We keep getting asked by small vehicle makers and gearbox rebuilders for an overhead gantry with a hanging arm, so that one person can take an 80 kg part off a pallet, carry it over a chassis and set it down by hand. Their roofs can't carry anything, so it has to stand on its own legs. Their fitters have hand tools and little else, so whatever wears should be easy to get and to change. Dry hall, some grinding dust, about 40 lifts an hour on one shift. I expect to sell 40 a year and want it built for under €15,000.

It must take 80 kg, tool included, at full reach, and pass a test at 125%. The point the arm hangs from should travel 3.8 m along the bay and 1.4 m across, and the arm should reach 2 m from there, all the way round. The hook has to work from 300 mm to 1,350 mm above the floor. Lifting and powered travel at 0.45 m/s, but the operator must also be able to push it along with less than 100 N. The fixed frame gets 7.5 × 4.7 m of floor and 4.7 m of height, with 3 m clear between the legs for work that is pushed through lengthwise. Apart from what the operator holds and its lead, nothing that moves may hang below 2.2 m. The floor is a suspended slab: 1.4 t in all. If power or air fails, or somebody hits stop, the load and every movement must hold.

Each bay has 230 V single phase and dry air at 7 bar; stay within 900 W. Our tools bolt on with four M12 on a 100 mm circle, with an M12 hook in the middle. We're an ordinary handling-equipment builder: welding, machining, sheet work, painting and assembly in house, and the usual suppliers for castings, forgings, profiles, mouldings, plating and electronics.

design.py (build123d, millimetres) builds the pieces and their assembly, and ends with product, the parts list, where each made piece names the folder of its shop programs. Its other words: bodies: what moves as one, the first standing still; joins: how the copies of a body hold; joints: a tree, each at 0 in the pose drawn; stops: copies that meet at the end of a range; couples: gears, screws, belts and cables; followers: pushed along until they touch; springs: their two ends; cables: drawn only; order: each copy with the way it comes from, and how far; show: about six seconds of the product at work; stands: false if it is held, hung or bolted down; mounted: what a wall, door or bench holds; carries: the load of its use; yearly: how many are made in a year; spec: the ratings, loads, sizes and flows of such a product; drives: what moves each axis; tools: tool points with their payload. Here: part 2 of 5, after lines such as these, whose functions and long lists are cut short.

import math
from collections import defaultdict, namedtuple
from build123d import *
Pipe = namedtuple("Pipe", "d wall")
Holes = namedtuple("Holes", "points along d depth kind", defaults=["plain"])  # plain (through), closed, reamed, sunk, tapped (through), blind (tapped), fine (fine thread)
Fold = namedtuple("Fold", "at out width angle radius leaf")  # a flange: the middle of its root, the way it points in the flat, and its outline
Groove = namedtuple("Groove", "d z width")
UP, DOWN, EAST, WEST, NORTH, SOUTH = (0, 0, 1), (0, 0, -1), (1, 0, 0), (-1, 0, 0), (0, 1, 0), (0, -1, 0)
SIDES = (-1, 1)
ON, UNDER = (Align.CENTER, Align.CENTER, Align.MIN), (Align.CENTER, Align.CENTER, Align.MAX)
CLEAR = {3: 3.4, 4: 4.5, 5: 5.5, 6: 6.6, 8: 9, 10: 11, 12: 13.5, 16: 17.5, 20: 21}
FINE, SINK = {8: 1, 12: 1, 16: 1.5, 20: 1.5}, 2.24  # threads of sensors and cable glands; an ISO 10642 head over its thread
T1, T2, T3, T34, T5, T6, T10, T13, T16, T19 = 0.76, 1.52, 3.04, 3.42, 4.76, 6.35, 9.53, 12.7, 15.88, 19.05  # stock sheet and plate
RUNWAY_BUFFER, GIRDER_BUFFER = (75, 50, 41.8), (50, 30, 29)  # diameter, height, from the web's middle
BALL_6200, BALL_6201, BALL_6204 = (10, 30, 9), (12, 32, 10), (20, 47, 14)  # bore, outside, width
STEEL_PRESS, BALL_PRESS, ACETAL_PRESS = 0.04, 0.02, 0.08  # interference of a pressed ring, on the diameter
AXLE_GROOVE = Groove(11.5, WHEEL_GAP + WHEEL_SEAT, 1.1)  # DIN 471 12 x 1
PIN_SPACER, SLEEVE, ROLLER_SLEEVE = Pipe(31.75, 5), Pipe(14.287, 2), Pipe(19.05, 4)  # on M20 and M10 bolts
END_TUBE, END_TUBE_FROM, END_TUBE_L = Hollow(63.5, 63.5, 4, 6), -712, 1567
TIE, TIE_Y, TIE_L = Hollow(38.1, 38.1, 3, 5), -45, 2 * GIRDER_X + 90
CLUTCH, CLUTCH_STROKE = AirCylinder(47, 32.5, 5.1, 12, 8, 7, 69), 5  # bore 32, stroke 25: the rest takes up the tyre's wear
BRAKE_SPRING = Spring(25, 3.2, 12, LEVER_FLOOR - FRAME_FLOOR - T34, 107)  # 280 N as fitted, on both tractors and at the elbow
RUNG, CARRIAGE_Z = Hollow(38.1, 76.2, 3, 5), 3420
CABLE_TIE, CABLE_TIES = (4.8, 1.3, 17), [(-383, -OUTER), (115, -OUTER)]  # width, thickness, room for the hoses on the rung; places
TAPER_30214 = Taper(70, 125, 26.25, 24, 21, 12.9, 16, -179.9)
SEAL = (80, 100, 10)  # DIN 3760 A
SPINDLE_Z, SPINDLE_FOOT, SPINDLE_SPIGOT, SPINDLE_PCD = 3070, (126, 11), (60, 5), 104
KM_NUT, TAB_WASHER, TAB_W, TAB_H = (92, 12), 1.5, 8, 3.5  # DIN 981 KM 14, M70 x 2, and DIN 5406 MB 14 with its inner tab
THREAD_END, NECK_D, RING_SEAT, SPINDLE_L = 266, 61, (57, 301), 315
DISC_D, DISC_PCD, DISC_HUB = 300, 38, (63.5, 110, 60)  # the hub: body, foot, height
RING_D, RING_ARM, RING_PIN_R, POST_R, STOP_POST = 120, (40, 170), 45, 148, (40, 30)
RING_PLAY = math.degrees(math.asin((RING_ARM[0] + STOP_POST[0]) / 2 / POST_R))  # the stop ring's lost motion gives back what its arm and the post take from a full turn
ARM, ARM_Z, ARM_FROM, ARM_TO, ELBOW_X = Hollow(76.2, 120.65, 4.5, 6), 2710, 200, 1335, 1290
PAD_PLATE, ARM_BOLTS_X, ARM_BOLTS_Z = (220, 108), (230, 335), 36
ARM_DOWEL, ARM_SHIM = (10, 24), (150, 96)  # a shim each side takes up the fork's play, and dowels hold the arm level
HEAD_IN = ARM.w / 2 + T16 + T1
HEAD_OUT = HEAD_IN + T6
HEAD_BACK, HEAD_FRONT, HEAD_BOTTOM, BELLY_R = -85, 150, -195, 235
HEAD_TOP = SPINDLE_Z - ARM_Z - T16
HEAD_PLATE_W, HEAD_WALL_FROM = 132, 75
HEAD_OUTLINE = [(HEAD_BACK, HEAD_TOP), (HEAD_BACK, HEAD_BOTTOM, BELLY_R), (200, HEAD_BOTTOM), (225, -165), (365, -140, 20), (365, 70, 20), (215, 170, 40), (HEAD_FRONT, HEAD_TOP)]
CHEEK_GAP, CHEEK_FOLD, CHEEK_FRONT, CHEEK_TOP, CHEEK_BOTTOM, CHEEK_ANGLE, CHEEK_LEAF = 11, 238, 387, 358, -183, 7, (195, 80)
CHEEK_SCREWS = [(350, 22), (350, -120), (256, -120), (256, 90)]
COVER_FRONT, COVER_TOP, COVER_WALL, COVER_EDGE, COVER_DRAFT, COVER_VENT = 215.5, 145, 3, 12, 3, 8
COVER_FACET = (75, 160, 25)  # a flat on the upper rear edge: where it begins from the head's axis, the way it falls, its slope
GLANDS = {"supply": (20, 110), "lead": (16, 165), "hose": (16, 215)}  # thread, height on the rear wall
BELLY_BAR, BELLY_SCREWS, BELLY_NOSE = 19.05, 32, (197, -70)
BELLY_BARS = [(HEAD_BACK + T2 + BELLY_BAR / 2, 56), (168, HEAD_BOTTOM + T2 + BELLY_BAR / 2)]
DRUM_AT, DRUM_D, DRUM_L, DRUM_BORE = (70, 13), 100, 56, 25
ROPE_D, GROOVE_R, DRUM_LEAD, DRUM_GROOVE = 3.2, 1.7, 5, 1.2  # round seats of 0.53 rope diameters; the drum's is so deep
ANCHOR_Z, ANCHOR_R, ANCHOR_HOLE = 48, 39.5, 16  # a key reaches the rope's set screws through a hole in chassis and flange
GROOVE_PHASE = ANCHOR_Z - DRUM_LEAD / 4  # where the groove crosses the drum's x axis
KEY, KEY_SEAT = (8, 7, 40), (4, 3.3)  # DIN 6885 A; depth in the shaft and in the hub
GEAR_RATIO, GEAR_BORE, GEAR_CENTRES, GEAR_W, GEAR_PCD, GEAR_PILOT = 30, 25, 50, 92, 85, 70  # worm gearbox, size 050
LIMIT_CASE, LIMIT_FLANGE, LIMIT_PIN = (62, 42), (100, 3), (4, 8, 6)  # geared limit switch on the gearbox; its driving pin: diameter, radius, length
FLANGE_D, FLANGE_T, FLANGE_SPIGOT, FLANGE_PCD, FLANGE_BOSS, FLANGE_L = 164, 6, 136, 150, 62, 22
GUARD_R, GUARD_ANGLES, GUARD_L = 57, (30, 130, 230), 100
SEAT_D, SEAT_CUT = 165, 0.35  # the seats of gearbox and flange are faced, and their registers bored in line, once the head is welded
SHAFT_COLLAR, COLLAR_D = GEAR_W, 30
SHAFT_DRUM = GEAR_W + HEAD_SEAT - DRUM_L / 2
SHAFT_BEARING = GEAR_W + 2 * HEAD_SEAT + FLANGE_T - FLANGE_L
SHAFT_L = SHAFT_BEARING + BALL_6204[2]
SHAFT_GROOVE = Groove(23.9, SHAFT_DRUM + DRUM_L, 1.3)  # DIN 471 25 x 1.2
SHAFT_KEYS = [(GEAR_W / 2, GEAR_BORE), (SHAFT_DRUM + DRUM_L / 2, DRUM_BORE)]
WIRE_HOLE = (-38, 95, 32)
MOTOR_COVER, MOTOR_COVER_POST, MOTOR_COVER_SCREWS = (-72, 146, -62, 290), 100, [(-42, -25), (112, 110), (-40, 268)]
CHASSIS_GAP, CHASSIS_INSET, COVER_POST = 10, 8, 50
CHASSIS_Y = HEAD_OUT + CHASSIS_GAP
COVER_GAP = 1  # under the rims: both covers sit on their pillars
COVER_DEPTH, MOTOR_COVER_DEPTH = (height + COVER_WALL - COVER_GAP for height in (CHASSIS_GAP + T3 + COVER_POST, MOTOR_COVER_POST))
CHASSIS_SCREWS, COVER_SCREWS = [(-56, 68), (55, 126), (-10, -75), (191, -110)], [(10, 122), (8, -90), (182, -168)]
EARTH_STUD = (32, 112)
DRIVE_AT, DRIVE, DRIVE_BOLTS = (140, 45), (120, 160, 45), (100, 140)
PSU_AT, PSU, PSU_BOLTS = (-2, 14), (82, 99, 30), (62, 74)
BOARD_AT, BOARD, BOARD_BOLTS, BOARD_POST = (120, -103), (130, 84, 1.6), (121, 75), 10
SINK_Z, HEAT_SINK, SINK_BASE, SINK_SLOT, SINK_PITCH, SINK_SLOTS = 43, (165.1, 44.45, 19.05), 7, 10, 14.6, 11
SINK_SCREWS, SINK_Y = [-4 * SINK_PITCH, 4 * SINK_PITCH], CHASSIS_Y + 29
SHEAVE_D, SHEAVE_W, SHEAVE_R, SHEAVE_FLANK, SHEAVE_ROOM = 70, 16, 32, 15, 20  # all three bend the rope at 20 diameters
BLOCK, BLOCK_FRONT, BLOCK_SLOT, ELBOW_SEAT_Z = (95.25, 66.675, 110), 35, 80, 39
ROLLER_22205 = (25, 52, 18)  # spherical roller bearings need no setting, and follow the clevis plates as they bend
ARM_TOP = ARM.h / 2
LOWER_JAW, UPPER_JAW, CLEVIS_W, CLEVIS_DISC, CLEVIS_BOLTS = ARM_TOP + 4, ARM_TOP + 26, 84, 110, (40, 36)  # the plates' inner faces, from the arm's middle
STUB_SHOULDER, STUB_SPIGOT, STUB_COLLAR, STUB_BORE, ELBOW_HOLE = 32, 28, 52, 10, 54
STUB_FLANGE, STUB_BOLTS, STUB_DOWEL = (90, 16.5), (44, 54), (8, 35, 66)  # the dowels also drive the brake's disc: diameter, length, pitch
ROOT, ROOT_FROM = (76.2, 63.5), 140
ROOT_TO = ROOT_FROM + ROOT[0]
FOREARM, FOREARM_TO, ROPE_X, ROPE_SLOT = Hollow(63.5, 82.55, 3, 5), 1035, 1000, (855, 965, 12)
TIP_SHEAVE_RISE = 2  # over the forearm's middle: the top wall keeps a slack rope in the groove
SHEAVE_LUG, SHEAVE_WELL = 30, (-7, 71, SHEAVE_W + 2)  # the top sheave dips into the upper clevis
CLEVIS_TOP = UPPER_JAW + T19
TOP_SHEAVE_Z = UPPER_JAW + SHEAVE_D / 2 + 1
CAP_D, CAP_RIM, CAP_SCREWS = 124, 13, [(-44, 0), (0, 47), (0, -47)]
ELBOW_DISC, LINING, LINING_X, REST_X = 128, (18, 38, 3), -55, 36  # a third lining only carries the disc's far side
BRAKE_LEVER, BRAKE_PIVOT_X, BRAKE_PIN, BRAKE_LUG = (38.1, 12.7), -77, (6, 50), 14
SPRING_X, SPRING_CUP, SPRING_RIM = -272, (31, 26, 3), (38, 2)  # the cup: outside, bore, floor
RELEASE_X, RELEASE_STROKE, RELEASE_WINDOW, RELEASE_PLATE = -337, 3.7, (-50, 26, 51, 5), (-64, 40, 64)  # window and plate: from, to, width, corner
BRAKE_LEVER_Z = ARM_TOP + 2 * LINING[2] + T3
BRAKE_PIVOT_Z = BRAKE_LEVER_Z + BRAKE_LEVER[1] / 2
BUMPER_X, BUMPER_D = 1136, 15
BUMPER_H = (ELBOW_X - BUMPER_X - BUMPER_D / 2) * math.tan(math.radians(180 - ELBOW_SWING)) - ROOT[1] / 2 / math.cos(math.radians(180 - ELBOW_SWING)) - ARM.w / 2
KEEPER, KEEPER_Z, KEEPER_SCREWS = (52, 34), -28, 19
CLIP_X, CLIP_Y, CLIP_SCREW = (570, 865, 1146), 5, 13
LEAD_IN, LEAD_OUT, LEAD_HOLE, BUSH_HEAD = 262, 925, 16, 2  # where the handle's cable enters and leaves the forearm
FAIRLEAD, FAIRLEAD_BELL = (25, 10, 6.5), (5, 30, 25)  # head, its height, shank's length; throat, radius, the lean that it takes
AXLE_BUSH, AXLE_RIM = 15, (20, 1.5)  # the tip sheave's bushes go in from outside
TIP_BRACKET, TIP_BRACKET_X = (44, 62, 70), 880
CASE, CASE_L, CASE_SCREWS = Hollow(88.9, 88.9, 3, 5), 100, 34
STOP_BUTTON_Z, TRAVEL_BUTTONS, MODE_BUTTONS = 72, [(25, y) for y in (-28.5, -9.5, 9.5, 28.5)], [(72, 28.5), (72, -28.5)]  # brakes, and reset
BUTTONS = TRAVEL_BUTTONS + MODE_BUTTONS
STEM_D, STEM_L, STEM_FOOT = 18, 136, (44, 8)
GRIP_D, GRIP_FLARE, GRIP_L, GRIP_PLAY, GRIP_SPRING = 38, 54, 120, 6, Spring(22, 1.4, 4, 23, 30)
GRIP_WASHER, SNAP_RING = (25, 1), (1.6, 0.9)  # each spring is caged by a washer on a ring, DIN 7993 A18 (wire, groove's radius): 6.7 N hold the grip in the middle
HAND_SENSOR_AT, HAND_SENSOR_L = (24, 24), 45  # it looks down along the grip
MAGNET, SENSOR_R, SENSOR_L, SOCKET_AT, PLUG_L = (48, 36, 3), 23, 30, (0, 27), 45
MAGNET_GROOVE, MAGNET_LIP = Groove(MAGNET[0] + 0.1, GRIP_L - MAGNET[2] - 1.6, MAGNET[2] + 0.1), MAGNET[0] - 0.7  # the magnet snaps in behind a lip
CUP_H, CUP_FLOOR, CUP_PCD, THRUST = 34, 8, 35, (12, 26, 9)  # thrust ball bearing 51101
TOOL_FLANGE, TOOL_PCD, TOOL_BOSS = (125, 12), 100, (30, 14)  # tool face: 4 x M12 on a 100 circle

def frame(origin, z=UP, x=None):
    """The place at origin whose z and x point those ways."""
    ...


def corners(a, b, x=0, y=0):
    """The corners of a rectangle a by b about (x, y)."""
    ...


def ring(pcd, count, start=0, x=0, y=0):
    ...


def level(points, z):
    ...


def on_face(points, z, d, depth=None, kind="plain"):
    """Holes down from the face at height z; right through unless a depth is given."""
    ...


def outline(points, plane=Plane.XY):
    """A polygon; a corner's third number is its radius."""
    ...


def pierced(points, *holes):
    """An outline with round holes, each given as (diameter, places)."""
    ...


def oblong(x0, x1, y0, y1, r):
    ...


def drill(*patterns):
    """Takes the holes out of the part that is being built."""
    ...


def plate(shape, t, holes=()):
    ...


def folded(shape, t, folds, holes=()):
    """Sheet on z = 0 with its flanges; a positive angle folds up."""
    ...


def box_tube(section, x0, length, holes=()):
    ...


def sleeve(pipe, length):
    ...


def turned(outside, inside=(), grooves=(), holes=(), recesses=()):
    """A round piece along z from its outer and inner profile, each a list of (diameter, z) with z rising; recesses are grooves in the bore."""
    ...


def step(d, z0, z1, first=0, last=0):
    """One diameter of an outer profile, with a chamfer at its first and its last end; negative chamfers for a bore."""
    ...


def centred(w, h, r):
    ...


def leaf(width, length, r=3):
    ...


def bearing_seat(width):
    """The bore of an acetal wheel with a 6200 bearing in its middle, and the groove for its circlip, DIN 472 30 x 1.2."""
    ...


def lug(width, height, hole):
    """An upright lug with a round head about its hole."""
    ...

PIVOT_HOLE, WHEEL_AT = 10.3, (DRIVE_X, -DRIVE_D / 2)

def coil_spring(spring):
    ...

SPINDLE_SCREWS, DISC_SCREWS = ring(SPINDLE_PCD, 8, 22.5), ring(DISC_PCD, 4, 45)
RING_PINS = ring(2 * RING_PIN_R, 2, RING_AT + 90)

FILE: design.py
DISC_HUB_OUTSIDE = step(DISC_HUB[1], 0, T13, 0.5, 0.5) + step(DISC_HUB[0], T13, DISC_HUB[2], 0, 0.5)
DISC_HUB_HOLES = [Holes(level(RING_PINS, 0), UP, 12, T13, "tapped"), Holes(level(DISC_SCREWS, 0), UP, CLEAR[12], DISC_HUB[2])]


def make_disc_hub():
    """It lifts the disc over the pedestal's top; its foot carries the stop ring's pins."""
    return turned(DISC_HUB_OUTSIDE, holes=DISC_HUB_HOLES)


def make_brake_disc():
    with BuildPart() as disc:
        with BuildSketch():
            Circle(DISC_D / 2)
            with Locations(*DISC_SCREWS):
                Circle(CLEAR[12] / 2, mode=Mode.SUBTRACT)
        extrude(amount=T13)
    return disc.part


def make_stop_ring():
    with BuildPart() as stop:
        with BuildSketch() as shape:
            Circle(RING_D / 2)
            Rectangle(RING_ARM[1], RING_ARM[0], align=(Align.MIN, Align.CENTER))
            fillet(shape.vertices().group_by(Axis.X)[-1], 3)
            Circle(RING_SEAT[0] / 2 + 0.2, mode=Mode.SUBTRACT)
            for middle in (90, 270):
                SlotArc(Edge.make_circle(RING_PIN_R, start_angle=middle - RING_PLAY, end_angle=middle + RING_PLAY), 12.5, mode=Mode.SUBTRACT)
        extrude(amount=T13)
    return stop.part


# ================================================================ head
HEAD_PLATE_HOLES = [on_face(SPINDLE_SCREWS, T16, 10, kind="tapped")]


def make_head_plate():
    return plate(pierced(oblong(HEAD_BACK - 5, HEAD_FRONT + 5, -HEAD_PLATE_W / 2, HEAD_PLATE_W / 2, 5), (SPINDLE_SPIGOT[0], [(0, 0)])), T16, HEAD_PLATE_HOLES)


ARM_SCREWS = [(x, s * ARM_BOLTS_Z) for x in ARM_BOLTS_X for s in SIDES]
ARM_DOWELS = [(x, 0) for x in ARM_BOLTS_X]
SIDE_DOWEL_HOLES = on_face(ARM_DOWELS, T6, ARM_DOWEL[0], kind="reamed")
GEAR_SCREWS, FLANGE_SCREWS = ring(GEAR_PCD, 4, 45), ring(FLANGE_PCD, 6)
on_drum = lambda points: [(x + DRUM_AT[0], y + DRUM_AT[1]) for x, y in points]
BEARING_SIDE_HOLES, FLANGE_SEAT_HOLES = [on_face(CHEEK_SCREWS, T6, 6, kind="tapped"), on_face(CHASSIS_SCREWS, T6, 4, kind="tapped")], on_face(on_drum(FLANGE_SCREWS), T6, 6, kind="tapped")
GEAR_SIDE_HOLES, GEAR_SEAT_HOLES = [on_face(CHEEK_SCREWS, T6, 6, kind="tapped"), on_face(MOTOR_COVER_SCREWS, T6, 4, kind="tapped")], on_face(on_drum(GEAR_SCREWS), T6, CLEAR[8])


def side_blank(register):
    return plate(pierced(HEAD_OUTLINE, (register, [DRUM_AT]), (CLEAR[12], ARM_SCREWS), (WIRE_HOLE[2], [WIRE_HOLE[:2]])), T6)


def head_side(register, outer_face, holes):
    with BuildPart() as side:
        add(side_blank(register))
        with Locations((*DRUM_AT, outer_face)):
            Cylinder(SEAT_D / 2, 2 * SEAT_CUT, mode=Mode.SUBTRACT)
        drill(SIDE_DOWEL_HOLES, *holes)
    return side.part


def make_bearing_side():
    return head_side(FLANGE_SPIGOT, 0, [*BEARING_SIDE_HOLES, FLANGE_SEAT_HOLES])


def make_gear_side():
    return head_side(GEAR_PILOT, T6, [*GEAR_SIDE_HOLES, GEAR_SEAT_HOLES])


HEAD_WALL = [(-HEAD_IN, HEAD_WALL_FROM), (HEAD_IN, HEAD_WALL_FROM), (HEAD_IN, HEAD_TOP), (-HEAD_IN, HEAD_TOP)]
REAR_WALL_HOLES = [on_face([(0, z)], T5, d, kind="fine") for d, z in GLANDS.values()]


def make_front_wall():
    return plate(outline(HEAD_WALL), T5)


def make_rear_wall():
    return plate(outline(HEAD_WALL), T5, REAR_WALL_HOLES)


BELLY_BAR_HOLES = [on_face([(s * BELLY_SCREWS, 0) for s in SIDES], BELLY_BAR / 2, 5, BELLY_BAR, "tapped")]


def make_belly_bar():
    with BuildPart() as bar:
        Box(2 * HEAD_IN, BELLY_BAR, BELLY_BAR)
        drill(*BELLY_BAR_HOLES)
    return bar.part


def belly_blank():
    half, x0, x1, rear = HEAD_IN - 0.5, HEAD_BACK + BELLY_R, BELLY_NOSE[0] - 2 - T2, HEAD_BOTTOM + BELLY_R
    screws = lambda at: (CLEAR[5], [at(s * BELLY_SCREWS) for s in SIDES])
    back = pierced([(-half, 0), (half, 0), (half, HEAD_WALL_FROM - 1 - rear), (-half, HEAD_WALL_FROM - 1 - rear)], screws(lambda y: (y, BELLY_BARS[0][1] - rear)))
    folds = [Fold((x1, 0), 0, 2 * half, 90, 2, leaf(2 * half, BELLY_NOSE[1] - HEAD_BOTTOM - 2 - T2)), Fold((x0, 0), 180, 2 * half, 90, BELLY_R - T2, back)]
    return pierced([(x0, -half), (x1, -half), (x1, half), (x0, half)], screws(lambda y: (BELLY_BARS[1][0], y))), T2, folds


def make_belly_band():
    return folded(*belly_blank())


def cheek_blank(side):
    """side 1 lies toward the black cover; the rear leaf leans in to the head's side plate."""
    height, reach = CHEEK_LEAF
    shape = pierced([(CHEEK_FOLD, CHEEK_TOP), (CHEEK_FOLD, CHEEK_BOTTOM, 8), (CHEEK_FRONT, CHEEK_BOTTOM, 45), (CHEEK_FRONT, CHEEK_TOP, 105)], (CLEAR[6], CHEEK_SCREWS))
    rear = outline([(-height / 2, 0), (height / 2, 0), (height / 2, reach - 12, 55), (-height / 2, reach, 6)])
    return shape, T3, [Fold((CHEEK_FOLD, CHEEK_TOP - height / 2), 180, height, side * CHEEK_ANGLE, 4, rear)]


def make_near_cheek():
    return folded(*cheek_blank(1))


def make_far_cheek():
    return folded(*cheek_blank(-1))


CHEEK_SPACER, CHASSIS_SPACER = Pipe(12.7, 3), Pipe(7.938, 1.5)


def make_cheek_spacer():
    return sleeve(CHEEK_SPACER, CHEEK_GAP)


def cover_outline(inset):
    return [(COVER_FRONT - inset, COVER_TOP - inset, 18 - inset), (HEAD_BACK + inset, COVER_TOP - inset, 65 - inset), (HEAD_BACK + inset, HEAD_BOTTOM + inset, BELLY_R - inset), (COVER_FRONT - inset, HEAD_BOTTOM + inset, 38 - inset)]


def dish(points, depth, inset=0):
    """A drafted solid with rounded edges on z = 0; with an inset, the room in a cover of that wall, which is also its forming tool."""
    with BuildPart() as solid:
        extrude(outline(points), amount=depth - inset, dir=UP, taper=COVER_DRAFT)
        fillet(solid.edges().group_by(Axis.Z)[-1], COVER_EDGE - inset)
    return solid.part


def control_dish(inset=0):
    start, way, slope = COVER_FACET
    facet = Plane(Rot(0, 0, way) * Pos(start, 0, COVER_DEPTH) * Rot(0, slope, 0)).offset(-inset)
    with BuildPart() as solid:
        add(dish(cover_outline(inset), COVER_DEPTH, inset))
        split(bisect_by=facet, keep=Keep.BOTTOM)
    return mirror(solid.part, Plane.XY, mode=Mode.PRIVATE)


def motor_dish(inset=0):
    x0, x1, y0, y1 = MOTOR_COVER
    return dish(oblong(x0 + inset, x1 - inset, y0 + inset, y1 - inset, 30 - inset), MOTOR_COVER_DEPTH, inset)


SINK_NOTCH = (HEAT_SINK[0] + 2, SINK_Y - HEAD_OUT + HEAT_SINK[1] / 2 + 1 - COVER_GAP)  # the heat sink looks through
CONTROL_COVER_HOLES = [Holes([(x, y, -COVER_DEPTH) for x, y in COVER_SCREWS], UP, CLEAR[4], COVER_WALL),
                       Holes([(x, COVER_TOP, z) for x in range(60, 190, 16) for z in (-22, -38)], SOUTH, COVER_VENT, 2 * COVER_WALL)]  # vents
MOTOR_COVER_HOLES = [on_face(MOTOR_COVER_SCREWS, MOTOR_COVER_DEPTH, CLEAR[4], COVER_WALL)]
LIMIT_HOLE = LIMIT_CASE[0] + 4
MOTOR_VENT, MOTOR_VENT_X = (130, 10), sum(MOTOR_COVER[:2]) / 2  # air passes the motor from the bottom to the top


def make_control_cover():
    """Its rim lies on z = 0."""
    with BuildPart() as cover:
        add(control_dish())
        add(control_dish(COVER_WALL), mode=Mode.SUBTRACT)
        with Locations((COVER_FRONT, SINK_Z, 0)):
            Box(4 * COVER_EDGE, *SINK_NOTCH, align=UNDER, mode=Mode.SUBTRACT)
        drill(*CONTROL_COVER_HOLES)
    return cover.part


def make_motor_cover():
    with BuildPart() as cover:
        add(motor_dish())
        add(motor_dish(COVER_WALL), mode=Mode.SUBTRACT)
        with Locations(*[(MOTOR_VENT_X, y) for y in MOTOR_COVER[2:]]):
            Box(MOTOR_VENT[0], 4 * COVER_WALL, MOTOR_VENT[1], align=ON, mode=Mode.SUBTRACT)
        drill(*MOTOR_COVER_HOLES, on_face([DRUM_AT], MOTOR_COVER_DEPTH, LIMIT_HOLE, COVER_WALL))
    return cover.part


DRIVE_SCREWS, PSU_SCREWS, BOARD_SCREWS = corners(*DRIVE_BOLTS, *DRIVE_AT), corners(*PSU_BOLTS, *PSU_AT), corners(*BOARD_BOLTS, *BOARD_AT)
ANCHOR_AT = (DRUM_AT[0], DRUM_AT[1] - ANCHOR_R)
CHASSIS_FRONT = COVER_FRONT - COVER_WALL - 0.5
CHASSIS_HOLES = [Holes([(CHASSIS_FRONT, SINK_Z + z, CHASSIS_Y + T3 - SINK_Y) for z in SINK_SCREWS], WEST, CLEAR[4], T3)]


def chassis_blank():
    x, points = CHASSIS_FRONT - T3 - 4, cover_outline(CHASSIS_INSET)
    shape = pierced([(x, *points[0][1:]), *points[1:3], (x, points[3][1], 25)], (CLEAR[4], [*CHASSIS_SCREWS, *COVER_SCREWS, *DRIVE_SCREWS, EARTH_STUD]), (CLEAR[3], PSU_SCREWS + BOARD_SCREWS),
                    (WIRE_HOLE[2], [WIRE_HOLE[:2]]), (ANCHOR_HOLE, [ANCHOR_AT]))
    return shape, T3, [Fold((x, SINK_Z), 0, HEAT_SINK[0], -90, 4, leaf(HEAT_SINK[0], SINK_Y + HEAT_SINK[1] / 2 - CHASSIS_Y - T3 - 4))]


def make_chassis():
    return folded(*chassis_blank(), CHASSIS_HOLES)


def make_chassis_spacer():
    return sleeve(CHASSIS_SPACER, CHASSIS_GAP)


SINK_SLOT_X = [(k - (SINK_SLOTS - 1) / 2) * SINK_PITCH for k in range(SINK_SLOTS)]
SINK_HOLES = [on_face([(x, 0) for x in SINK_SCREWS], SINK_BASE, CLEAR[4])]


def make_heat_sink():
    with BuildPart() as sink:
        Box(*HEAT_SINK, align=ON)
        with Locations(*[(x, 0, SINK_BASE) for x in SINK_SLOT_X]):
            Box(SINK_SLOT, *HEAT_SINK[1:], align=ON, mode=Mode.SUBTRACT)
        drill(*SINK_HOLES)
    return sink.part


def make_control_board():
    return plate(pierced(centred(*BOARD[:2], 2), (3.2, corners(*BOARD_BOLTS))), BOARD[2])


# ================================================================ hoist
DRUM_OUTSIDE, DRUM_INSIDE = step(DRUM_D, 0, DRUM_L), step(DRUM_BORE, 0, DRUM_L, -0.5, -0.5)
ROPE_ANCHOR = [Holes([(0, DRUM_D / 2, ANCHOR_Z)], SOUTH, ROPE_D + 0.3, 24, "closed"), Holes([(0, ANCHOR_R + s * 4, DRUM_L) for s in SIDES], DOWN, 5, DRUM_L - ANCHOR_Z + 1, "blind")]


def make_rope_drum():
    with BuildSketch(Plane.XZ) as section:
        with Locations((DRUM_D / 2 - DRUM_GROOVE + GROOVE_R, 0)):
            Circle(GROOVE_R)
    one_turn = Solid.sweep(section.sketch.face(), Wire([Edge.make_helix(DRUM_LEAD, DRUM_LEAD, DRUM_D / 2)]), is_frenet=True)
    with BuildPart() as drum:
        add(turned(DRUM_OUTSIDE, DRUM_INSIDE))
        for k in range(-1, round(DRUM_L / DRUM_LEAD) + 1):
            add(Pos(0, 0, k * DRUM_LEAD + GROOVE_PHASE % DRUM_LEAD) * one_turn, mode=Mode.SUBTRACT)
        Box(DRUM_BORE / 2 + KEY_SEAT[1], KEY[0], DRUM_L, align=(Align.MIN, Align.CENTER, Align.MIN), mode=Mode.SUBTRACT)
        drill(*ROPE_ANCHOR)
    return drum.part


SHAFT_OUTSIDE = (step(GEAR_BORE - 0.02, 0, SHAFT_COLLAR, 1) + step(COLLAR_D, SHAFT_COLLAR, SHAFT_DRUM, 0.3, 0.3) + step(DRUM_BORE - 0.02, SHAFT_DRUM, SHAFT_BEARING, 0, 0.3)
                 + step(BALL_6204[0], SHAFT_BEARING, SHAFT_L, 0, 0.8))
LIMIT_PIN_HOLE = Holes([(-LIMIT_PIN[1], 0, 0)], UP, LIMIT_PIN[0] + 0.1, LIMIT_PIN[2] + 2, "closed")


def make_drum_shaft():
    with BuildPart() as shaft:
        add(turned(SHAFT_OUTSIDE, grooves=[SHAFT_GROOVE], holes=[LIMIT_PIN_HOLE]))
        for z, d in SHAFT_KEYS:
            with BuildSketch(Plane.YZ.offset(d / 2 - KEY_SEAT[0])):
                with Locations((0, z)):
                    SlotOverall(KEY[2], KEY[0], rotation=90)
            extrude(amount=KEY_SEAT[0], mode=Mode.SUBTRACT)
    return shaft.part


FLANGE_OUTSIDE = step(FLANGE_D, 0, FLANGE_T, 0.5, 0.3) + step(FLANGE_SPIGOT - 0.05, FLANGE_T, FLANGE_T + 9, 0, 0.8) + step(FLANGE_BOSS, FLANGE_T + 9, FLANGE_L, 0, 0.5)
FLANGE_INSIDE = step(BALL_6204[1] - 6, 0, FLANGE_L - BALL_6204[2]) + step(BALL_6204[1] - BALL_PRESS, FLANGE_L - BALL_6204[2], FLANGE_L, 0, -0.8)
GUARD_PINS = [p for a in GUARD_ANGLES for p in ring(2 * GUARD_R, 1, a)]
FLANGE_HOLES = [Holes([(x, y, 0) for x, y in FLANGE_SCREWS], UP, CLEAR[6], FLANGE_T), Holes([(x, y, 0) for x, y in GUARD_PINS], UP, 7.97, FLANGE_T + 9, "reamed"),
                Holes([(0, -ANCHOR_R, 0)], UP, ANCHOR_HOLE, FLANGE_T + 9)]


def make_bearing_flange():
    return turned(FLANGE_OUTSIDE, FLANGE_INSIDE, holes=FLANGE_HOLES)


# ================================================================ main arm, elbow and forearm
RELEASE_SCREWS = corners(RELEASE_PLATE[1] - RELEASE_PLATE[0] - 14, RELEASE_PLATE[2] - 12, sum(RELEASE_PLATE[:2]) / 2)
ARM_HOLES = [Holes([(BUMPER_X, s * ARM.w / 2, 0)], (0, -s, 0), 4, ARM.wall, "tapped") for s in SIDES] + [
    Holes([(x, CLIP_Y, -ARM_TOP) for x in CLIP_X], UP, 4, ARM.wall, "tapped"), Holes([(ELBOW_X - SHEAVE_R, -ARM.w / 2, 0)], NORTH, 18, ARM.wall),
    on_face([(ELBOW_X + RELEASE_X + x, y) for x, y in RELEASE_SCREWS], ARM_TOP, 4, ARM.wall, "tapped")]
CUP_HOLE = SPRING_CUP[0] + 0.3


def make_main_arm():
    start, end, width, r = RELEASE_WINDOW
    with BuildPart() as arm:
        add(box_tube(ARM, ARM_FROM, ARM_TO - ARM_FROM, ARM_HOLES))
        drill(on_face([(ELBOW_X, 0)], ARM_TOP, ELBOW_HOLE, ARM.h), on_face([(ELBOW_X + SPRING_X, 0)], ARM_TOP, CUP_HOLE, ARM.wall))
        with BuildSketch(Plane.XY.offset(ARM_TOP)):
            with Locations((ELBOW_X + RELEASE_X + (start + end) / 2, 0)):
                RectangleRounded(end - start, width, r)
        extrude(amount=-ARM.wall, mode=Mode.SUBTRACT)
    return arm.part


ARM_PAD_HOLES = [on_face(ARM_SCREWS, T16, 12, kind="tapped"), on_face(ARM_DOWELS, T16, ARM_DOWEL[0] - 0.03, kind="reamed")]
PAD_FROM = ARM_FROM + 6


def make_arm_pad():
    return plate(outline(oblong(PAD_FROM, ARM_FROM + PAD_PLATE[0], -PAD_PLATE[1] / 2, PAD_PLATE[1] / 2, 6)), T16, ARM_PAD_HOLES)


def make_arm_shim():
    return plate(pierced(oblong(PAD_FROM, PAD_FROM + ARM_SHIM[0], -ARM_SHIM[1] / 2, ARM_SHIM[1] / 2, 6), (CLEAR[12], ARM_SCREWS + ARM_DOWELS)), T1)


BLOCK_SEAT_Y, CAGE_ROOM, BLOCK_BORE = 11 - BLOCK[1] / 2, (45, 2), ROLLER_22205[1] - BALL_PRESS
BLOCK_SEAT = Holes([(-SHEAVE_R, -BLOCK[1] / 2, 0)], NORTH, 17, BLOCK[1] / 2 + BLOCK_SEAT_Y)
BLOCK_HOLES = [Holes([(-SHEAVE_R, BLOCK_SEAT_Y, 0)], NORTH, 10, -BLOCK_SEAT_Y - SHEAVE_ROOM / 2),
               Holes([(-SHEAVE_R, BLOCK[1] / 2, 0)], SOUTH, 10, (BLOCK[1] - SHEAVE_ROOM) / 2, "tapped"), Holes([(BLOCK_FRONT, s * KEEPER_SCREWS, KEEPER_Z) for s in SIDES], WEST, 4, 9, "blind")]


def make_elbow_block():
    with BuildPart() as block:
        with Locations((BLOCK_FRONT - BLOCK[0] / 2, 0, 0)):
            Box(*BLOCK)
        with BuildSketch(Plane.YZ):
            SlotOverall(BLOCK_SLOT, SHEAVE_ROOM + 0.1, rotation=90)
        extrude(amount=BLOCK[0], both=True, mode=Mode.SUBTRACT)
        with Locations(*[frame((0, 0, s * BLOCK[2] / 2), (0, 0, s)) for s in SIDES]):
            Cylinder(BLOCK_BORE / 2, BLOCK[2] / 2 - ELBOW_SEAT_Z, align=UNDER, mode=Mode.SUBTRACT)
            Cylinder(CAGE_ROOM[0] / 2, BLOCK[2] / 2 - ELBOW_SEAT_Z + CAGE_ROOM[1], align=UNDER, mode=Mode.SUBTRACT)
        drill(BLOCK_SEAT, *BLOCK_HOLES)
    return block.part


def make_rope_keeper():
    return plate(pierced(centred(*KEEPER, 3), (CLEAR[4], [(s * KEEPER_SCREWS, 0) for s in SIDES])), T2)


SHEAVE_OUTSIDE, (SHEAVE_INSIDE, SHEAVE_CLIP) = step(SHEAVE_D, 0, SHEAVE_W, 0.5, 0.5), bearing_seat(SHEAVE_W)
SHEAVE_FLOOR = 2 * SHEAVE_R - ROPE_D


def make_sheave():
    flank = math.radians(SHEAVE_FLANK)
    apex = SHEAVE_FLOOR / 2 + GROOVE_R - GROOVE_R / math.sin(flank)
    mouth = (SHEAVE_D - apex) * math.tan(flank)
    with BuildPart() as sheave:
        add(turned(SHEAVE_OUTSIDE, SHEAVE_INSIDE, recesses=[SHEAVE_CLIP]))
        revolve(outline([(apex, SHEAVE_W / 2, GROOVE_R), (SHEAVE_D, SHEAVE_W / 2 - mouth), (SHEAVE_D, SHEAVE_W / 2 + mouth)], Plane.XZ), Axis.Z, mode=Mode.SUBTRACT)
    return sheave.part


SHORT_SPACER_L, LONG_SPACER_L = (SHEAVE_ROOM - BALL_6200[2]) / 2, (FOREARM.w - BALL_6200[2]) / 2 + 0.3
LONG_SPACER_OUTSIDE = step(AXLE_RIM[0], -AXLE_RIM[1], 0) + step(AXLE_BUSH - 0.15, 0, LONG_SPACER_L, 0, 0.4)
LONG_SPACER_INSIDE = step(PIVOT_HOLE, -AXLE_RIM[1], LONG_SPACER_L)


def make_short_spacer():
    return sleeve(SLEEVE, SHORT_SPACER_L)


def make_long_spacer():
    """It bears in the forearm's wall and its rim stays clear of it: the bolt clamps the bearing, whatever the tube's width."""
    return turned(LONG_SPACER_OUTSIDE, LONG_SPACER_INSIDE)


FAIRLEAD_GROOVE = Groove(15.2, FOREARM.wall, 1.1)  # DIN 471 16 x 1
FAIRLEAD_OUTSIDE = step(FAIRLEAD[0], -FAIRLEAD[1], 0, 2) + step(LEAD_HOLE - 0.1, 0, FAIRLEAD[2], 0, 0.5)


def make_rope_bush():
    """A hard bell-mouth, which bends a leaning rope as gently as the sheaves do; its head bears on z = 0."""
    throat, radius, lean = FAIRLEAD_BELL
    with BuildPart() as bush:
        add(turned(FAIRLEAD_OUTSIDE, grooves=[FAIRLEAD_GROOVE]))
        with BuildSketch(Plane.XZ):
            with BuildLine():
                bell = CenterArc((throat / 2 + radius, radius * math.sin(math.radians(lean)) - FAIRLEAD[1]), radius, 180, lean)
                Polyline(bell @ 1, (0, -FAIRLEAD[1]), (0, FAIRLEAD[2]), (throat / 2, FAIRLEAD[2]), bell @ 0)
            make_face()
        revolve(axis=Axis.Z, mode=Mode.SUBTRACT)
    return bush.part


def stub_journal(jaw, play):
    """From the clevis plate's inner face at z = 0; the inner rings slide on, and only the upper one bears on its shoulder."""
    return step(ROLLER_22205[0] - 0.02, ELBOW_SEAT_Z - jaw, ELBOW_SEAT_Z + ROLLER_22205[2] + play - jaw, 0.8) + [(STUB_SHOULDER, ELBOW_SEAT_Z + ROLLER_22205[2] + play - jaw)]


STUB_OUTSIDE = stub_journal(LOWER_JAW, 0.5) + [(STUB_SHOULDER, -3)] + step(STUB_COLLAR, -3, 0, 0.3) + step(STUB_SPIGOT + 0.05, 0, T19 - 0.5, 0, 0.8)
TOP_STUB_OUTSIDE = stub_journal(UPPER_JAW, 0) + [(STUB_SHOULDER, -STUB_FLANGE[1])] + step(STUB_FLANGE[0], -STUB_FLANGE[1], 0, 0.5, 0.5)
STUB_SCREWS, STUB_DOWELS = corners(*STUB_BOLTS), ring(STUB_DOWEL[2], 2, 90)
TOP_STUB_HOLES = [Holes(level(STUB_SCREWS, -STUB_FLANGE[1]), UP, CLEAR[8], STUB_FLANGE[1], "sunk"), on_face(STUB_DOWELS, 0, STUB_DOWEL[0] - 0.03, STUB_FLANGE[1], "reamed")]


def make_stub_axle():
    return turned(STUB_OUTSIDE, step(STUB_BORE, STUB_OUTSIDE[0][1], STUB_OUTSIDE[-1][1]))


def make_top_axle():
    return turned(TOP_STUB_OUTSIDE, step(STUB_BORE, TOP_STUB_OUTSIDE[0][1], 0), holes=TOP_STUB_HOLES)


ROOT_SCREWS = corners(*CLEVIS_BOLTS, (ROOT_FROM + ROOT_TO) / 2)
LOWER_CLEVIS_HOLES = [Holes([(x, y, 0) for x, y in ROOT_SCREWS], UP, CLEAR[10], T19, "sunk")]
UPPER_CLEVIS_HOLES = [on_face(ROOT_SCREWS, T19, CLEAR[10], kind="sunk"), on_face(CAP_SCREWS, T19, 4, 10, "blind"),
                      Holes(level(STUB_SCREWS, 0), UP, 8, T19, "tapped"), Holes(level(STUB_DOWELS, 0), UP, STUB_DOWEL[0], T19, "reamed")]


def make_lower_clevis():
    return plate(pierced(oblong(-CLEVIS_W / 2, ROOT_TO, -CLEVIS_W / 2, CLEVIS_W / 2, 6), (STUB_SPIGOT, [(0, 0)])), T19, LOWER_CLEVIS_HOLES)


def make_upper_clevis():
    start, end, width = SHEAVE_WELL
    with BuildSketch() as shape:
        Rectangle(ROOT_TO, CLEVIS_W, align=(Align.MIN, Align.CENTER))
        fillet(shape.vertices().group_by(Axis.X)[-1], 6)
        Circle(CLEVIS_DISC / 2)
        add(outline(oblong(start, end, -width / 2, width / 2, 3)), mode=Mode.SUBTRACT)
    return plate(shape.sketch, T19, UPPER_CLEVIS_HOLES)


def make_sheave_lug():
    return plate(lug(SHEAVE_LUG, TOP_SHEAVE_Z - CLEVIS_TOP, 10.3), T6)


JAWS = {-1: -LOWER_JAW, 1: UPPER_JAW}
ROOT_HOLES = [Holes(level(ROOT_SCREWS, z), (0, 0, -s), 10, 20, "blind") for s, z in JAWS.items()]


def make_forearm_root():
    with BuildPart() as root:
        with Locations(((ROOT_FROM + ROOT_TO) / 2, 0, -LOWER_JAW)):
            Box(*ROOT, LOWER_JAW + UPPER_JAW, align=ON)
        drill(*ROOT_HOLES)
    return root.part


TIP_SHEAVE_X, LEAD_Y = ROPE_X - SHEAVE_R, -17
FOREARM_HOLES = [Holes([(TIP_SHEAVE_X, FOREARM.w / 2, TIP_SHEAVE_RISE)], SOUTH, AXLE_BUSH, FOREARM.w), Holes([(ROPE_X, 0, -FOREARM.h / 2), (LEAD_IN, LEAD_Y, -FOREARM.h / 2)], UP, LEAD_HOLE, FOREARM.wall),
                 Holes([(LEAD_OUT, -FOREARM.w / 2, 15)], NORTH, LEAD_HOLE, FOREARM.wall)]


def make_forearm():
    with BuildPart() as forearm:
        add(box_tube(FOREARM, ROOT_TO, FOREARM_TO - ROOT_TO, FOREARM_HOLES))
        with BuildSketch(Plane.XY.offset(FOREARM.h / 2)):
            with Locations(((ROPE_SLOT[0] + ROPE_SLOT[1]) / 2, 0)):
                SlotOverall(ROPE_SLOT[1] - ROPE_SLOT[0], ROPE_SLOT[2])
        extrude(amount=-FOREARM.wall, mode=Mode.SUBTRACT)
    return forearm.part


def make_elbow_cap():
    """Its foot lies on z = 0, the top of the upper clevis; the hood stands so close round the top sheave that a slack rope stays in its groove."""
    axle, room = TOP_SHEAVE_Z - CLEVIS_TOP, SHEAVE_D / 2 + 1.2
    with BuildPart() as cap:
        for wall, mode in ((COVER_WALL, Mode.ADD), (0, Mode.SUBTRACT)):
            add(turned(step(CAP_D - 2 * (COVER_WALL - wall), 0, CAP_RIM - COVER_WALL + wall, 0, 2) + [(40, CAP_RIM + 12 + wall)]), mode=mode)
            with BuildSketch(Plane.XZ):
                with Locations((SHEAVE_R, 0)):
                    Rectangle(2 * (room + wall), axle, align=(Align.CENTER, Align.MIN))
                with Locations((SHEAVE_R, axle)):
                    Circle(room + wall)
                split(bisect_by=Plane.XZ, keep=Keep.BOTTOM)
            extrude(amount=SHEAVE_ROOM / 2 + wall, both=True, mode=mode)
            with Locations((SHEAVE_R, 0, 0)):
                Box(SHEAVE_LUG + 4 + 2 * wall, 62 + 2 * wall, axle + SHEAVE_LUG / 2 + 1 + wall, align=ON, mode=mode)
        with Locations(*CAP_SCREWS):
            Cylinder(7, CAP_RIM + 2, align=ON)
        with Locations((SHEAVE_R, 0, 0)):
            Box(SHEAVE_D, 2 * ROPE_D, axle + SHEAVE_D / 2, align=(Align.MIN, Align.CENTER, Align.MIN), mode=Mode.SUBTRACT)
        drill(on_face(CAP_SCREWS, 5, CLEAR[4]), on_face(CAP_SCREWS, axle + room, 8.5, axle + room - 5))
    return cap.part


def make_elbow_disc():
    """It floats on the top axle's dowels."""
    with BuildSketch() as shape:
        Circle(ELBOW_DISC / 2)
        Circle(STUB_SHOULDER / 2 + 0.5, mode=Mode.SUBTRACT)
        with Locations(*STUB_DOWELS):
            Circle(STUB_DOWEL[0] / 2 + 0.15, mode=Mode.SUBTRACT)
    return plate(shape.sketch, T3)


BRAKE_LEVER_HOLES = [Holes([(BRAKE_PIVOT_X, BRAKE_LEVER[0] / 2, 0)], SOUTH, BRAKE_PIN[0] + 0.1, BRAKE_LEVER[0], "reamed"),
                     on_face([(RELEASE_X, 0)], BRAKE_LEVER[1] / 2, CLUTCH.rod + 2, BRAKE_LEVER[1])]
BRAKE_LUG_HOLE = on_face([(0, BRAKE_PIVOT_Z - ARM_TOP)], T6, BRAKE_PIN[0] - 0.03, kind="reamed")

def make_brake_lever():
    with BuildPart() as lever:
        with BuildSketch(Plane.YZ.offset(LINING_X + LINING[0] / 2)):
            Rectangle(*BRAKE_LEVER)
        extrude(amount=RELEASE_X - 13 - LINING_X - LINING[0] / 2)
        drill(*BRAKE_LEVER_HOLES)
    return lever.part


def make_brake_lug():
    return plate(lug(BRAKE_LUG, BRAKE_PIVOT_Z - ARM_TOP, BRAKE_LUG_HOLE.d), T6)


SPRING_FOOT = BRAKE_LEVER_Z - BRAKE_SPRING.fitted - ARM_TOP  # the cup hangs by its rim on z = 0
SPRING_CUP_OUTSIDE = step(SPRING_CUP[0], SPRING_FOOT - SPRING_CUP[2], 0, 1) + step(SPRING_RIM[0], 0, SPRING_RIM[1], 0, 0.3)
SPRING_CUP_INSIDE = step(17, SPRING_FOOT - SPRING_CUP[2], SPRING_FOOT) + step(SPRING_CUP[1], SPRING_FOOT, SPRING_RIM[1], 0, -0.8)


def make_spring_cup():
    return turned(SPRING_CUP_OUTSIDE, SPRING_CUP_INSIDE)


RELEASE_PLATE_HOLES = [on_face(corners(CLUTCH.bolts, CLUTCH.bolts), T5, CLEAR[6], kind="sunk")]


def make_release_plate():
    start, end, width = RELEASE_PLATE
    return plate(pierced(oblong(start, end, -width / 2, width / 2, 4), (CLUTCH.rod + 2, [(0, 0)]), (CLEAR[4], RELEASE_SCREWS)), T5, RELEASE_PLATE_HOLES)


def tip_bracket_blank():
    width, height, reach = TIP_BRACKET
    shelf = pierced([(-width / 2, 0), (width / 2, 0), (width / 2, reach, 6), (-width / 2, reach, 6)], (16.2, [(0, reach - 22)]))
    return outline([(-width / 2, 0), (width / 2, 0), (width / 2, height, 3), (-width / 2, height, 3)]), T3, [Fold((0, 0), 270, width, 90, 4, shelf)]


def make_tip_bracket():
    return folded(*tip_bracket_blank())


# ================================================================ handle
CASE_HOLES = [Holes([(STOP_BUTTON_Z, 0, CASE.h / 2)], DOWN, 16.2, CASE.wall), on_face(BUTTONS, CASE.h / 2, 12.2, CASE.wall)]
CASE_TIES = [(s * CASE_SCREWS, 0) for s in SIDES]
CASE_FLOOR_HOLES = [on_face(CASE_TIES, T5, 4, kind="tapped"), on_face([(0, SENSOR_R)], T5, 8, kind="fine"), on_face([HAND_SENSOR_AT], T5, 12, kind="fine")]


def make_handle_case():
    return box_tube(CASE, 0, CASE_L, CASE_HOLES)


def make_case_floor():
    """Of stainless 304, which doesn't draw the grip's magnet."""
    return plate(pierced(centred(CASE.w, CASE.h, CASE.r), (12.3, [(0, 0)])), T5, CASE_FLOOR_HOLES)


def make_case_lid():
    return plate(pierced(centred(CASE.w, CASE.h, CASE.r), (14, [(0, 0)]), (CLEAR[4], CASE_TIES), (16.2, [SOCKET_AT])), T3)


STEM_THREAD = T5 + 13  # z = 0 is the shoulder under the case's floor
STEM_OUTSIDE = step(STEM_FOOT[0], -STEM_L - STEM_FOOT[1], -STEM_L, 0.5, 0.5) + step(STEM_D, -STEM_L, 0, 0, 0.5) + step(12, 0, STEM_THREAD, 0, 1.2)
STEM_RELIEF = Groove(9.6, 0, 4)
CUP_SCREWS = ring(CUP_PCD, 4, 45)
STEM_HOLES = [Holes([(x, y, -STEM_L - STEM_FOOT[1]) for x, y in CUP_SCREWS], UP, CLEAR[4], STEM_FOOT[1])]
GRIP_CAGE = GRIP_SPRING.fitted + GRIP_WASHER[1]  # from each end of the stem to its washer's far face
SNAP_RINGS = (GRIP_CAGE + SNAP_RING[0] / 2 - STEM_L, -GRIP_CAGE - SNAP_RING[0] / 2)
SNAP_FLOOR = STEM_D - SNAP_RING[0]


def make_handle_stem():
    with BuildPart() as stem:
        add(turned(STEM_OUTSIDE, grooves=[STEM_RELIEF], holes=STEM_HOLES))
        with Locations(*[(0, 0, z) for z in SNAP_RINGS]):
            Torus(SNAP_FLOOR / 2 + SNAP_RING[1], SNAP_RING[1], mode=Mode.SUBTRACT)
    return stem.part


GRIP_SEATS, RING_ROOM = (GRIP_CAGE - (STEM_L - GRIP_L - GRIP_PLAY), GRIP_L + GRIP_PLAY - GRIP_CAGE), (GRIP_SPRING.outside + 0.4, GRIP_PLAY + 2.5)
GRIP_OUTSIDE = step(GRIP_D, 0, GRIP_L - 26, 2) + step(GRIP_FLARE, GRIP_L - 10, GRIP_L, 0, 1)
GRIP_INSIDE = (step(GRIP_WASHER[0] + 0.6, 0, GRIP_SEATS[0]) + step(RING_ROOM[0], GRIP_SEATS[0], GRIP_SEATS[0] + RING_ROOM[1]) + step(STEM_D + 0.3, GRIP_SEATS[0] + RING_ROOM[1], GRIP_SEATS[1] - RING_ROOM[1])
               + step(RING_ROOM[0], GRIP_SEATS[1] - RING_ROOM[1], GRIP_SEATS[1]) + step(GRIP_WASHER[0] + 0.6, GRIP_SEATS[1], MAGNET_GROOVE.z - 0.2) + step(MAGNET_LIP, MAGNET_GROOVE.z - 0.2, GRIP_L, 0, -0.6))


def make_grip():
    return turned(GRIP_OUTSIDE, GRIP_INSIDE, recesses=[MAGNET_GROOVE])


def make_grip_spring():
    return coil_spring(GRIP_SPRING)


CUP_OUTSIDE, CUP_INSIDE = step(STEM_FOOT[0], 0, CUP_H, 2, 0.5), step(THRUST[0] + 0.1, 0, CUP_FLOOR) + step(THRUST[1] + 0.2, CUP_FLOOR, CUP_H, 0, -0.5)
CUP_HOLES = [on_face(CUP_SCREWS, CUP_H, 4, 11, "blind")]


def make_swivel_cup():
    return turned(CUP_OUTSIDE, CUP_INSIDE, holes=CUP_HOLES)


TOOL_NECK = TOOL_BOSS[1] + TOOL_FLANGE[1]
TOOL_SHOULDER = TOOL_NECK + 0.5 + CUP_FLOOR + THRUST[2]
TOOL_OUTSIDE = (step(TOOL_FLANGE[0], 0, TOOL_FLANGE[1], 1, 1) + step(TOOL_BOSS[0], TOOL_FLANGE[1], TOOL_NECK, 0, 0.5) + step(THRUST[0], TOOL_NECK, TOOL_SHOULDER - 0.3) + step(10, TOOL_SHOULDER - 0.3, TOOL_SHOULDER + 14, 0, 1))
TOOL_RELIEF = Groove(7.9, TOOL_SHOULDER - 0.3, 2.5)
TOOL_HOLES, HOOK_HOLE = [Holes([(x, y, 0) for x, y in ring(TOOL_PCD, 4, 45)], UP, 12, TOOL_FLANGE[1], "tapped")], Holes([(0, 0, 0)], UP, 12, 17, "blind")


def make_tool_flange():
    return turned(TOOL_OUTSIDE, grooves=[TOOL_RELIEF], holes=[*TOOL_HOLES, HOOK_HOLE])


# ================================================================ standard fasteners, drawn simply
CAP_HEAD = {3: (5.5, 2.5), 4: (7, 3), 5: (8.5, 4), 6: (10, 5), 8: (13, 6), 10: (16, 8), 12: (18, 10)}  # ISO 4762: across, key
BUTTON_HEAD = {3: (5.7, 2), 4: (7.6, 2.5), 5: (9.5, 3), 6: (10.5, 4), 8: (14, 5)}  # ISO 7380: across, key
HEXAGON = {4: (7, 2.8, 3.2), 6: (10, 4, 5.2), 8: (13, 5.3, 6.8), 10: (16, 6.4, 8.4), 12: (18, 7.5, 10.8), 16: (24, 10, 14.8), 20: (30, 12.5, 18)}  # across flats, head, nut
WASHER = {10: (20, 10.5, 2), 16: (30, 17, 3), 20: (37, 21, 3)}  # ISO 7089


def hexagon(across, z0, z1):
    with BuildPart() as prism:
        with BuildSketch(Plane.XY.offset(z0)):
            RegularPolygon(across / 2, 6, major_radius=False)
        extrude(amount=z1 - z0)
    return prism.part


def socket_screw(profile, key, deep):
    top = profile[-1][1]
    with BuildPart() as screw:
        add(turned(profile))
        add(hexagon(key, top - deep, top), mode=Mode.SUBTRACT)
    return screw.part


def make_cap_screw(d, length):
    return socket_screw(step(d, -length, 0) + step(CAP_HEAD[d][0], 0, d, 0, d / 10), CAP_HEAD[d][1], 0.55 * d)


def make_button_screw(d, length):
    across, key = BUTTON_HEAD[d]
    return socket_screw(step(d, -length, 0) + [(across, 0), (across, 0.1 * d), (0.8 * across, 0.35 * d), (1.25 * key, 0.55 * d)], key, 0.35 * d)


def make_countersunk_screw(d, length):
    return socket_screw(step(d, -length, (1 - SINK) * d / 2) + [(SINK * d, 0)], 0.6 * d, 0.4 * d)


def make_set_screw(d, length):
    return socket_screw(step(d, -length, 0, d / 10), d / 2, 0.5 * d)


def make_bolt(d, length):
    with BuildPart() as bolt:
        Cylinder(d / 2, length, align=UNDER)
        add(hexagon(HEXAGON[d][0], 0, HEXAGON[d][1]))
    return bolt.part


def make_nut(d, collar=0):
    across, _, height = HEXAGON[d]
    with BuildPart() as nut:
        add(hexagon(across, 0, height))
        Cylinder(0.46 * across, height + collar, align=ON)
        Cylinder(d / 2, height + collar, align=ON, mode=Mode.SUBTRACT)
    return nut.part


def make_lock_nut(d):
    return make_nut(d, max(1.8, 0.3 * d))


def make_washer(d):
    outside, bore, t = WASHER[d]
    return sleeve(Pipe(outside, (outside - bore) / 2), t)


def make_threaded_rod(d, length):
    return turned(step(d, -length, 0, 0.6))


def make_standoff(d, length):
    with BuildPart() as post:
        add(hexagon(CAP_HEAD[d][0], 0, length))
        Cylinder(d / 2, length, align=ON, mode=Mode.SUBTRACT)
    return post.part


def make_cover_pillar():
    return unit(hexagon(CAP_HEAD[4][0], 0, MOTOR_COVER_POST), turned(step(4, -6, 0)), holes=[PILLAR_THREAD])


PILLAR_THREAD = on_face([(0, 0)], MOTOR_COVER_POST, 4, 10)


def make_dowel(d, length):
    return turned(step(d, 0, length, d / 10, d / 10))


def make_large_washer():
    return sleeve(Pipe(24, 7.8), 2)


def make_grip_washer():
    return sleeve(Pipe(GRIP_WASHER[0], (GRIP_WASHER[0] - STEM_D - 0.1) / 2), GRIP_WASHER[1])


def make_snap_ring():
    with BuildPart() as wire:
        Torus(STEM_D / 2, SNAP_RING[0] / 2, major_angle=338)
    return wire.part


def make_key():
    with BuildPart() as key:
        with BuildSketch():
            SlotOverall(KEY[2], KEY[0])
        extrude(amount=KEY[1])
    return key.part


def circlip(groove, t, band, lug):
    with BuildPart() as clip:
        with BuildSketch():
            with Locations((0, 0.2 * band)):
                Circle(groove.d / 2 + 0.8 * band)
            Rectangle(3 * lug, groove.d / 2 + lug, align=(Align.CENTER, Align.MAX))
            Circle(groove.d / 2 + lug, mode=Mode.INTERSECT)
            Circle(groove.d / 2, mode=Mode.SUBTRACT)
            Rectangle(lug, groove.d, align=(Align.CENTER, Align.MAX), mode=Mode.SUBTRACT)
        extrude(amount=t)
    return clip.part


def make_axle_circlip():
    return circlip(AXLE_GROOVE, 1, 1.8, 3.3)


def make_bush_circlip():
    return circlip(FAIRLEAD_GROOVE, 1, 2.2, 3.7)


def make_drum_circlip():
    return circlip(SHAFT_GROOVE, 1.2, 3, 4.4)


def make_sheave_circlip():
    r, band, lug = SHEAVE_CLIP.d / 2, 3, 4.8
    with BuildPart() as clip:
        with BuildSketch():
            Circle(r)
            with Locations((0, -0.2 * band)):
                Circle(r - 0.8 * band, mode=Mode.SUBTRACT)
            with Locations((0, 1 - r + lug / 2)):
                Rectangle(3 * lug, lug - 2)
            Circle(r, mode=Mode.INTERSECT)
            Rectangle(lug, r, align=(Align.CENTER, Align.MAX), mode=Mode.SUBTRACT)
        extrude(amount=1.2)
    return clip.part


# ================================================================ bearings and seals
def ball_ring(size, outer):
    bore, outside, width = size
    between = bore + 0.32 * (outside - bore)
    return turned(step(outside, 0, width), step(between + 0.1, 0, width)) if outer else turned(step(between, 0, width), step(bore, 0, width))


def make_wheel_bearing_outer():
    return ball_ring(BALL_6201, True)


def make_wheel_bearing_inner():
    return ball_ring(BALL_6201, False)


def make_sheave_bearing_outer():
    return ball_ring(BALL_6200, True)


def make_sheave_bearing_inner():
    return ball_ring(BALL_6200, False)


def make_drum_bearing_outer():
    return ball_ring(BALL_6204, True)


def make_drum_bearing_inner():
    return ball_ring(BALL_6204, False)


def raceway(b, z):
    """The diameter of a taper roller bearing's outer raceway."""
    return 2 * (z - b.apex) * math.tan(math.radians(b.angle))


def taper_cup(b):
    return turned(step(b.outside, 0, b.outer_width, 0.6), [(raceway(b, z) + 0.08, z) for z in (0, b.outer_width)])


def taper_cone(b):
    """The inner ring with its cage of rollers as one body."""
    small, low, high = b.width - b.inner_width, b.width - 0.85 * b.inner_width, b.width - 0.2 * b.inner_width
    rib = lambda z: raceway(b, z) - 1.4 * b.roller
    return turned([(rib(low), small), (rib(low), low), (raceway(b, low), low), (raceway(b, high), high), (rib(high), high), (rib(high), b.width)], step(b.bore, small, b.width, 0, -0.6))


def make_swivel_bearing_cup():
    return taper_cup(TAPER_30214)


def make_swivel_bearing_cone():
    return taper_cone(TAPER_30214)


RACE_R = 23.3  # of the 22205's spherical raceway


def make_elbow_bearing_outer():
    _, outside, width = ROLLER_22205
    with BuildPart() as outer:
        add(turned(step(outside, 0, width, 0.6, 0.6)))
        with Locations((0, 0, width / 2)):
            Sphere(RACE_R + 0.04, mode=Mode.SUBTRACT)
    return outer.part


def make_elbow_bearing_inner():
    """The inner ring with its two rows of rollers as one body."""
    bore, _, width = ROLLER_22205
    with BuildPart() as inner:
        with Locations((0, 0, width / 2)):
            Sphere(RACE_R)
            Cylinder(RACE_R + 1, width - 3, mode=Mode.INTERSECT)
            Cylinder(STUB_SHOULDER / 2, width)
            Cylinder(bore / 2, width, mode=Mode.SUBTRACT)
    return inner.part


def make_thrust_bearing_seat():
    return sleeve(Pipe(THRUST[1], (THRUST[1] - THRUST[0] - 1) / 2), 2 * THRUST[2] / 3)


def make_thrust_bearing_washer():
    return turned(step(THRUST[1] - 0.2, 2 * THRUST[2] / 3, THRUST[2]), step(THRUST[0], 2 * THRUST[2] / 3, THRUST[2]))


def make_swivel_seal():
    shaft, outside, width = SEAL
    with BuildPart() as seal:
        lip = [(shaft + 4.4, 0), (outside, 0), (outside, width), (outside - 5, width), (outside - 5, 3), (shaft + 6, 3), (shaft + 7, width - 1), (shaft + 4, width - 1), (shaft, 7)]
        revolve(outline([(d / 2, z) for d, z in lip], Plane.XZ), Axis.Z)
    return seal.part


def make_swivel_nut():
    with BuildPart() as nut:
        add(turned(step(KM_NUT[0], 0, KM_NUT[1], 3, 0.5), step(TAPER_30214.bore, 0, KM_NUT[1])))
        with PolarLocations(KM_NUT[0] / 2, 4):
            Box(7, TAB_W, KM_NUT[1], align=ON, mode=Mode.SUBTRACT)
    return nut.part


def make_tab_washer():
    """As sold: one of its outer tabs is bent into the nut once the bearings are set."""
    with BuildPart() as washer:
        with BuildSketch():
            Circle(KM_NUT[0] / 2 - 3.5)
            with PolarLocations(KM_NUT[0] / 2 - 1, 17):
                Rectangle(8, TAB_W - 0.5)
            Circle(TAPER_30214.bore / 2 + 0.05, mode=Mode.SUBTRACT)
            with Locations((TAPER_30214.bore / 2, 0)):
                Rectangle(2 * TAB_H, TAB_W)
        extrude(amount=TAB_WASHER)
    return washer.part


# ================================================================ bought units
def block(w, d, z0, z1, r=0, x=0, y=0):
    with BuildPart() as box:
        extrude(outline(oblong(x - w / 2, x + w / 2, y - d / 2, y + d / 2, r) if r else [(x - w / 2, y - d / 2), (x + w / 2, y - d / 2), (x + w / 2, y + d / 2), (x - w / 2, y + d / 2)], Plane.XY.offset(z0)), amount=z1 - z0, dir=UP)
    return box.part


def unit(*solids, hollows=(), holes=()):
    """The outside of a bought unit."""
    with BuildPart() as part:
        for solid in solids:
            add(solid)
        for solid in hollows:
            add(solid, mode=Mode.SUBTRACT)
        drill(*holes)
    return part.part


def barrel(at, way, d, length):
    return frame(at, way) * turned(step(d, 0, length))


def key_bar(d, width, z0, z1, play=0):
    """The key of a shaft of diameter d, or with play the keyway in its hub; on the +x side."""
    return block(width, width + play, z0, z1, x=d / 2 - 0.1 * width + play)


def buffer(size):
    return turned(step(size[0], 0, size[1], 0, 4), holes=[BUFFER_THREAD])


BUFFER_THREAD = Holes([(0, 0, 0)], UP, 10, 14)


def make_runway_buffer():
    return buffer(RUNWAY_BUFFER)


def make_girder_buffer():
    return buffer(GIRDER_BUFFER)


def make_stop_post():
    return turned(step(16, -18, 0) + step(STOP_POST[0], 0, STOP_POST[1], 0, 0.5))


def make_elbow_bumper():
    return turned(step(4, -ARM.wall, 0) + step(BUMPER_D, 0, BUMPER_H))


def tube_plug(section, depth=14):
    w, h = section.w - 2 * section.wall, section.h - 2 * section.wall
    return unit(block(section.w, section.h, 0, 4, section.r), block(w, h, -depth, 0, 3), hollows=[block(w - 5, h - 5, -depth, 0, 2)])


def make_tip_plug():
    return tube_plug(FOREARM)


def make_end_plug():
    return tube_plug(END_TUBE)


def make_tie_plug():
    return tube_plug(TIE, 12)


def make_brake_lining():
    return block(*LINING[:2], 0, LINING[2], 2)


def grommet(hole, wall):
    """Its outer lip lies on z = 0."""
    return turned(step(hole + 2, -wall - 2, -wall, 1.5) + step(hole, -wall, 0) + step(hole + 5, 0, BUSH_HEAD, 0, 1), step(hole - 4, -wall - 2, BUSH_HEAD))


def make_chassis_plug():
    return unit(grommet(ANCHOR_HOLE, T3), turned(step(ANCHOR_HOLE, 0, BUSH_HEAD)))


def make_cable_tie():
    """Drawn shut round a rung that runs along z, and round the hoses that lie on it."""
    width, t, room = CABLE_TIE
    loop = lambda out: outline([(s * x, y, r) for s in SIDES for x, y, r in ((RUNG.w / 2 + out, -RUNG.h / 2 - out, RUNG.r + out), (RUNG.w / 2 + out, RUNG.h / 2 + out / 5, RUNG.r + out),
                                                                             (12 + 0.7 * out, RUNG.h / 2 + room + out, RUNG.r + out))[::s]])
    with BuildPart() as tie:
        extrude(loop(t), amount=width / 2, both=True)
        with Locations((-RUNG.w / 2 - 2.8, 25)):
            Box(5.6, 8, width + 3)
        extrude(loop(0), amount=width, both=True, mode=Mode.SUBTRACT)
    return tie.part


REDUCER_L = 50


def make_hose_reducer():
    return turned(step(21, 0, 24, 1) + step(18, 28, REDUCER_L, 0, 1), step(12, 0, 20) + step(7, 20, 30) + step(9.5, 30, REDUCER_L))


def make_cover_washer():
    return sleeve(Pipe(9, 2.4), 1)
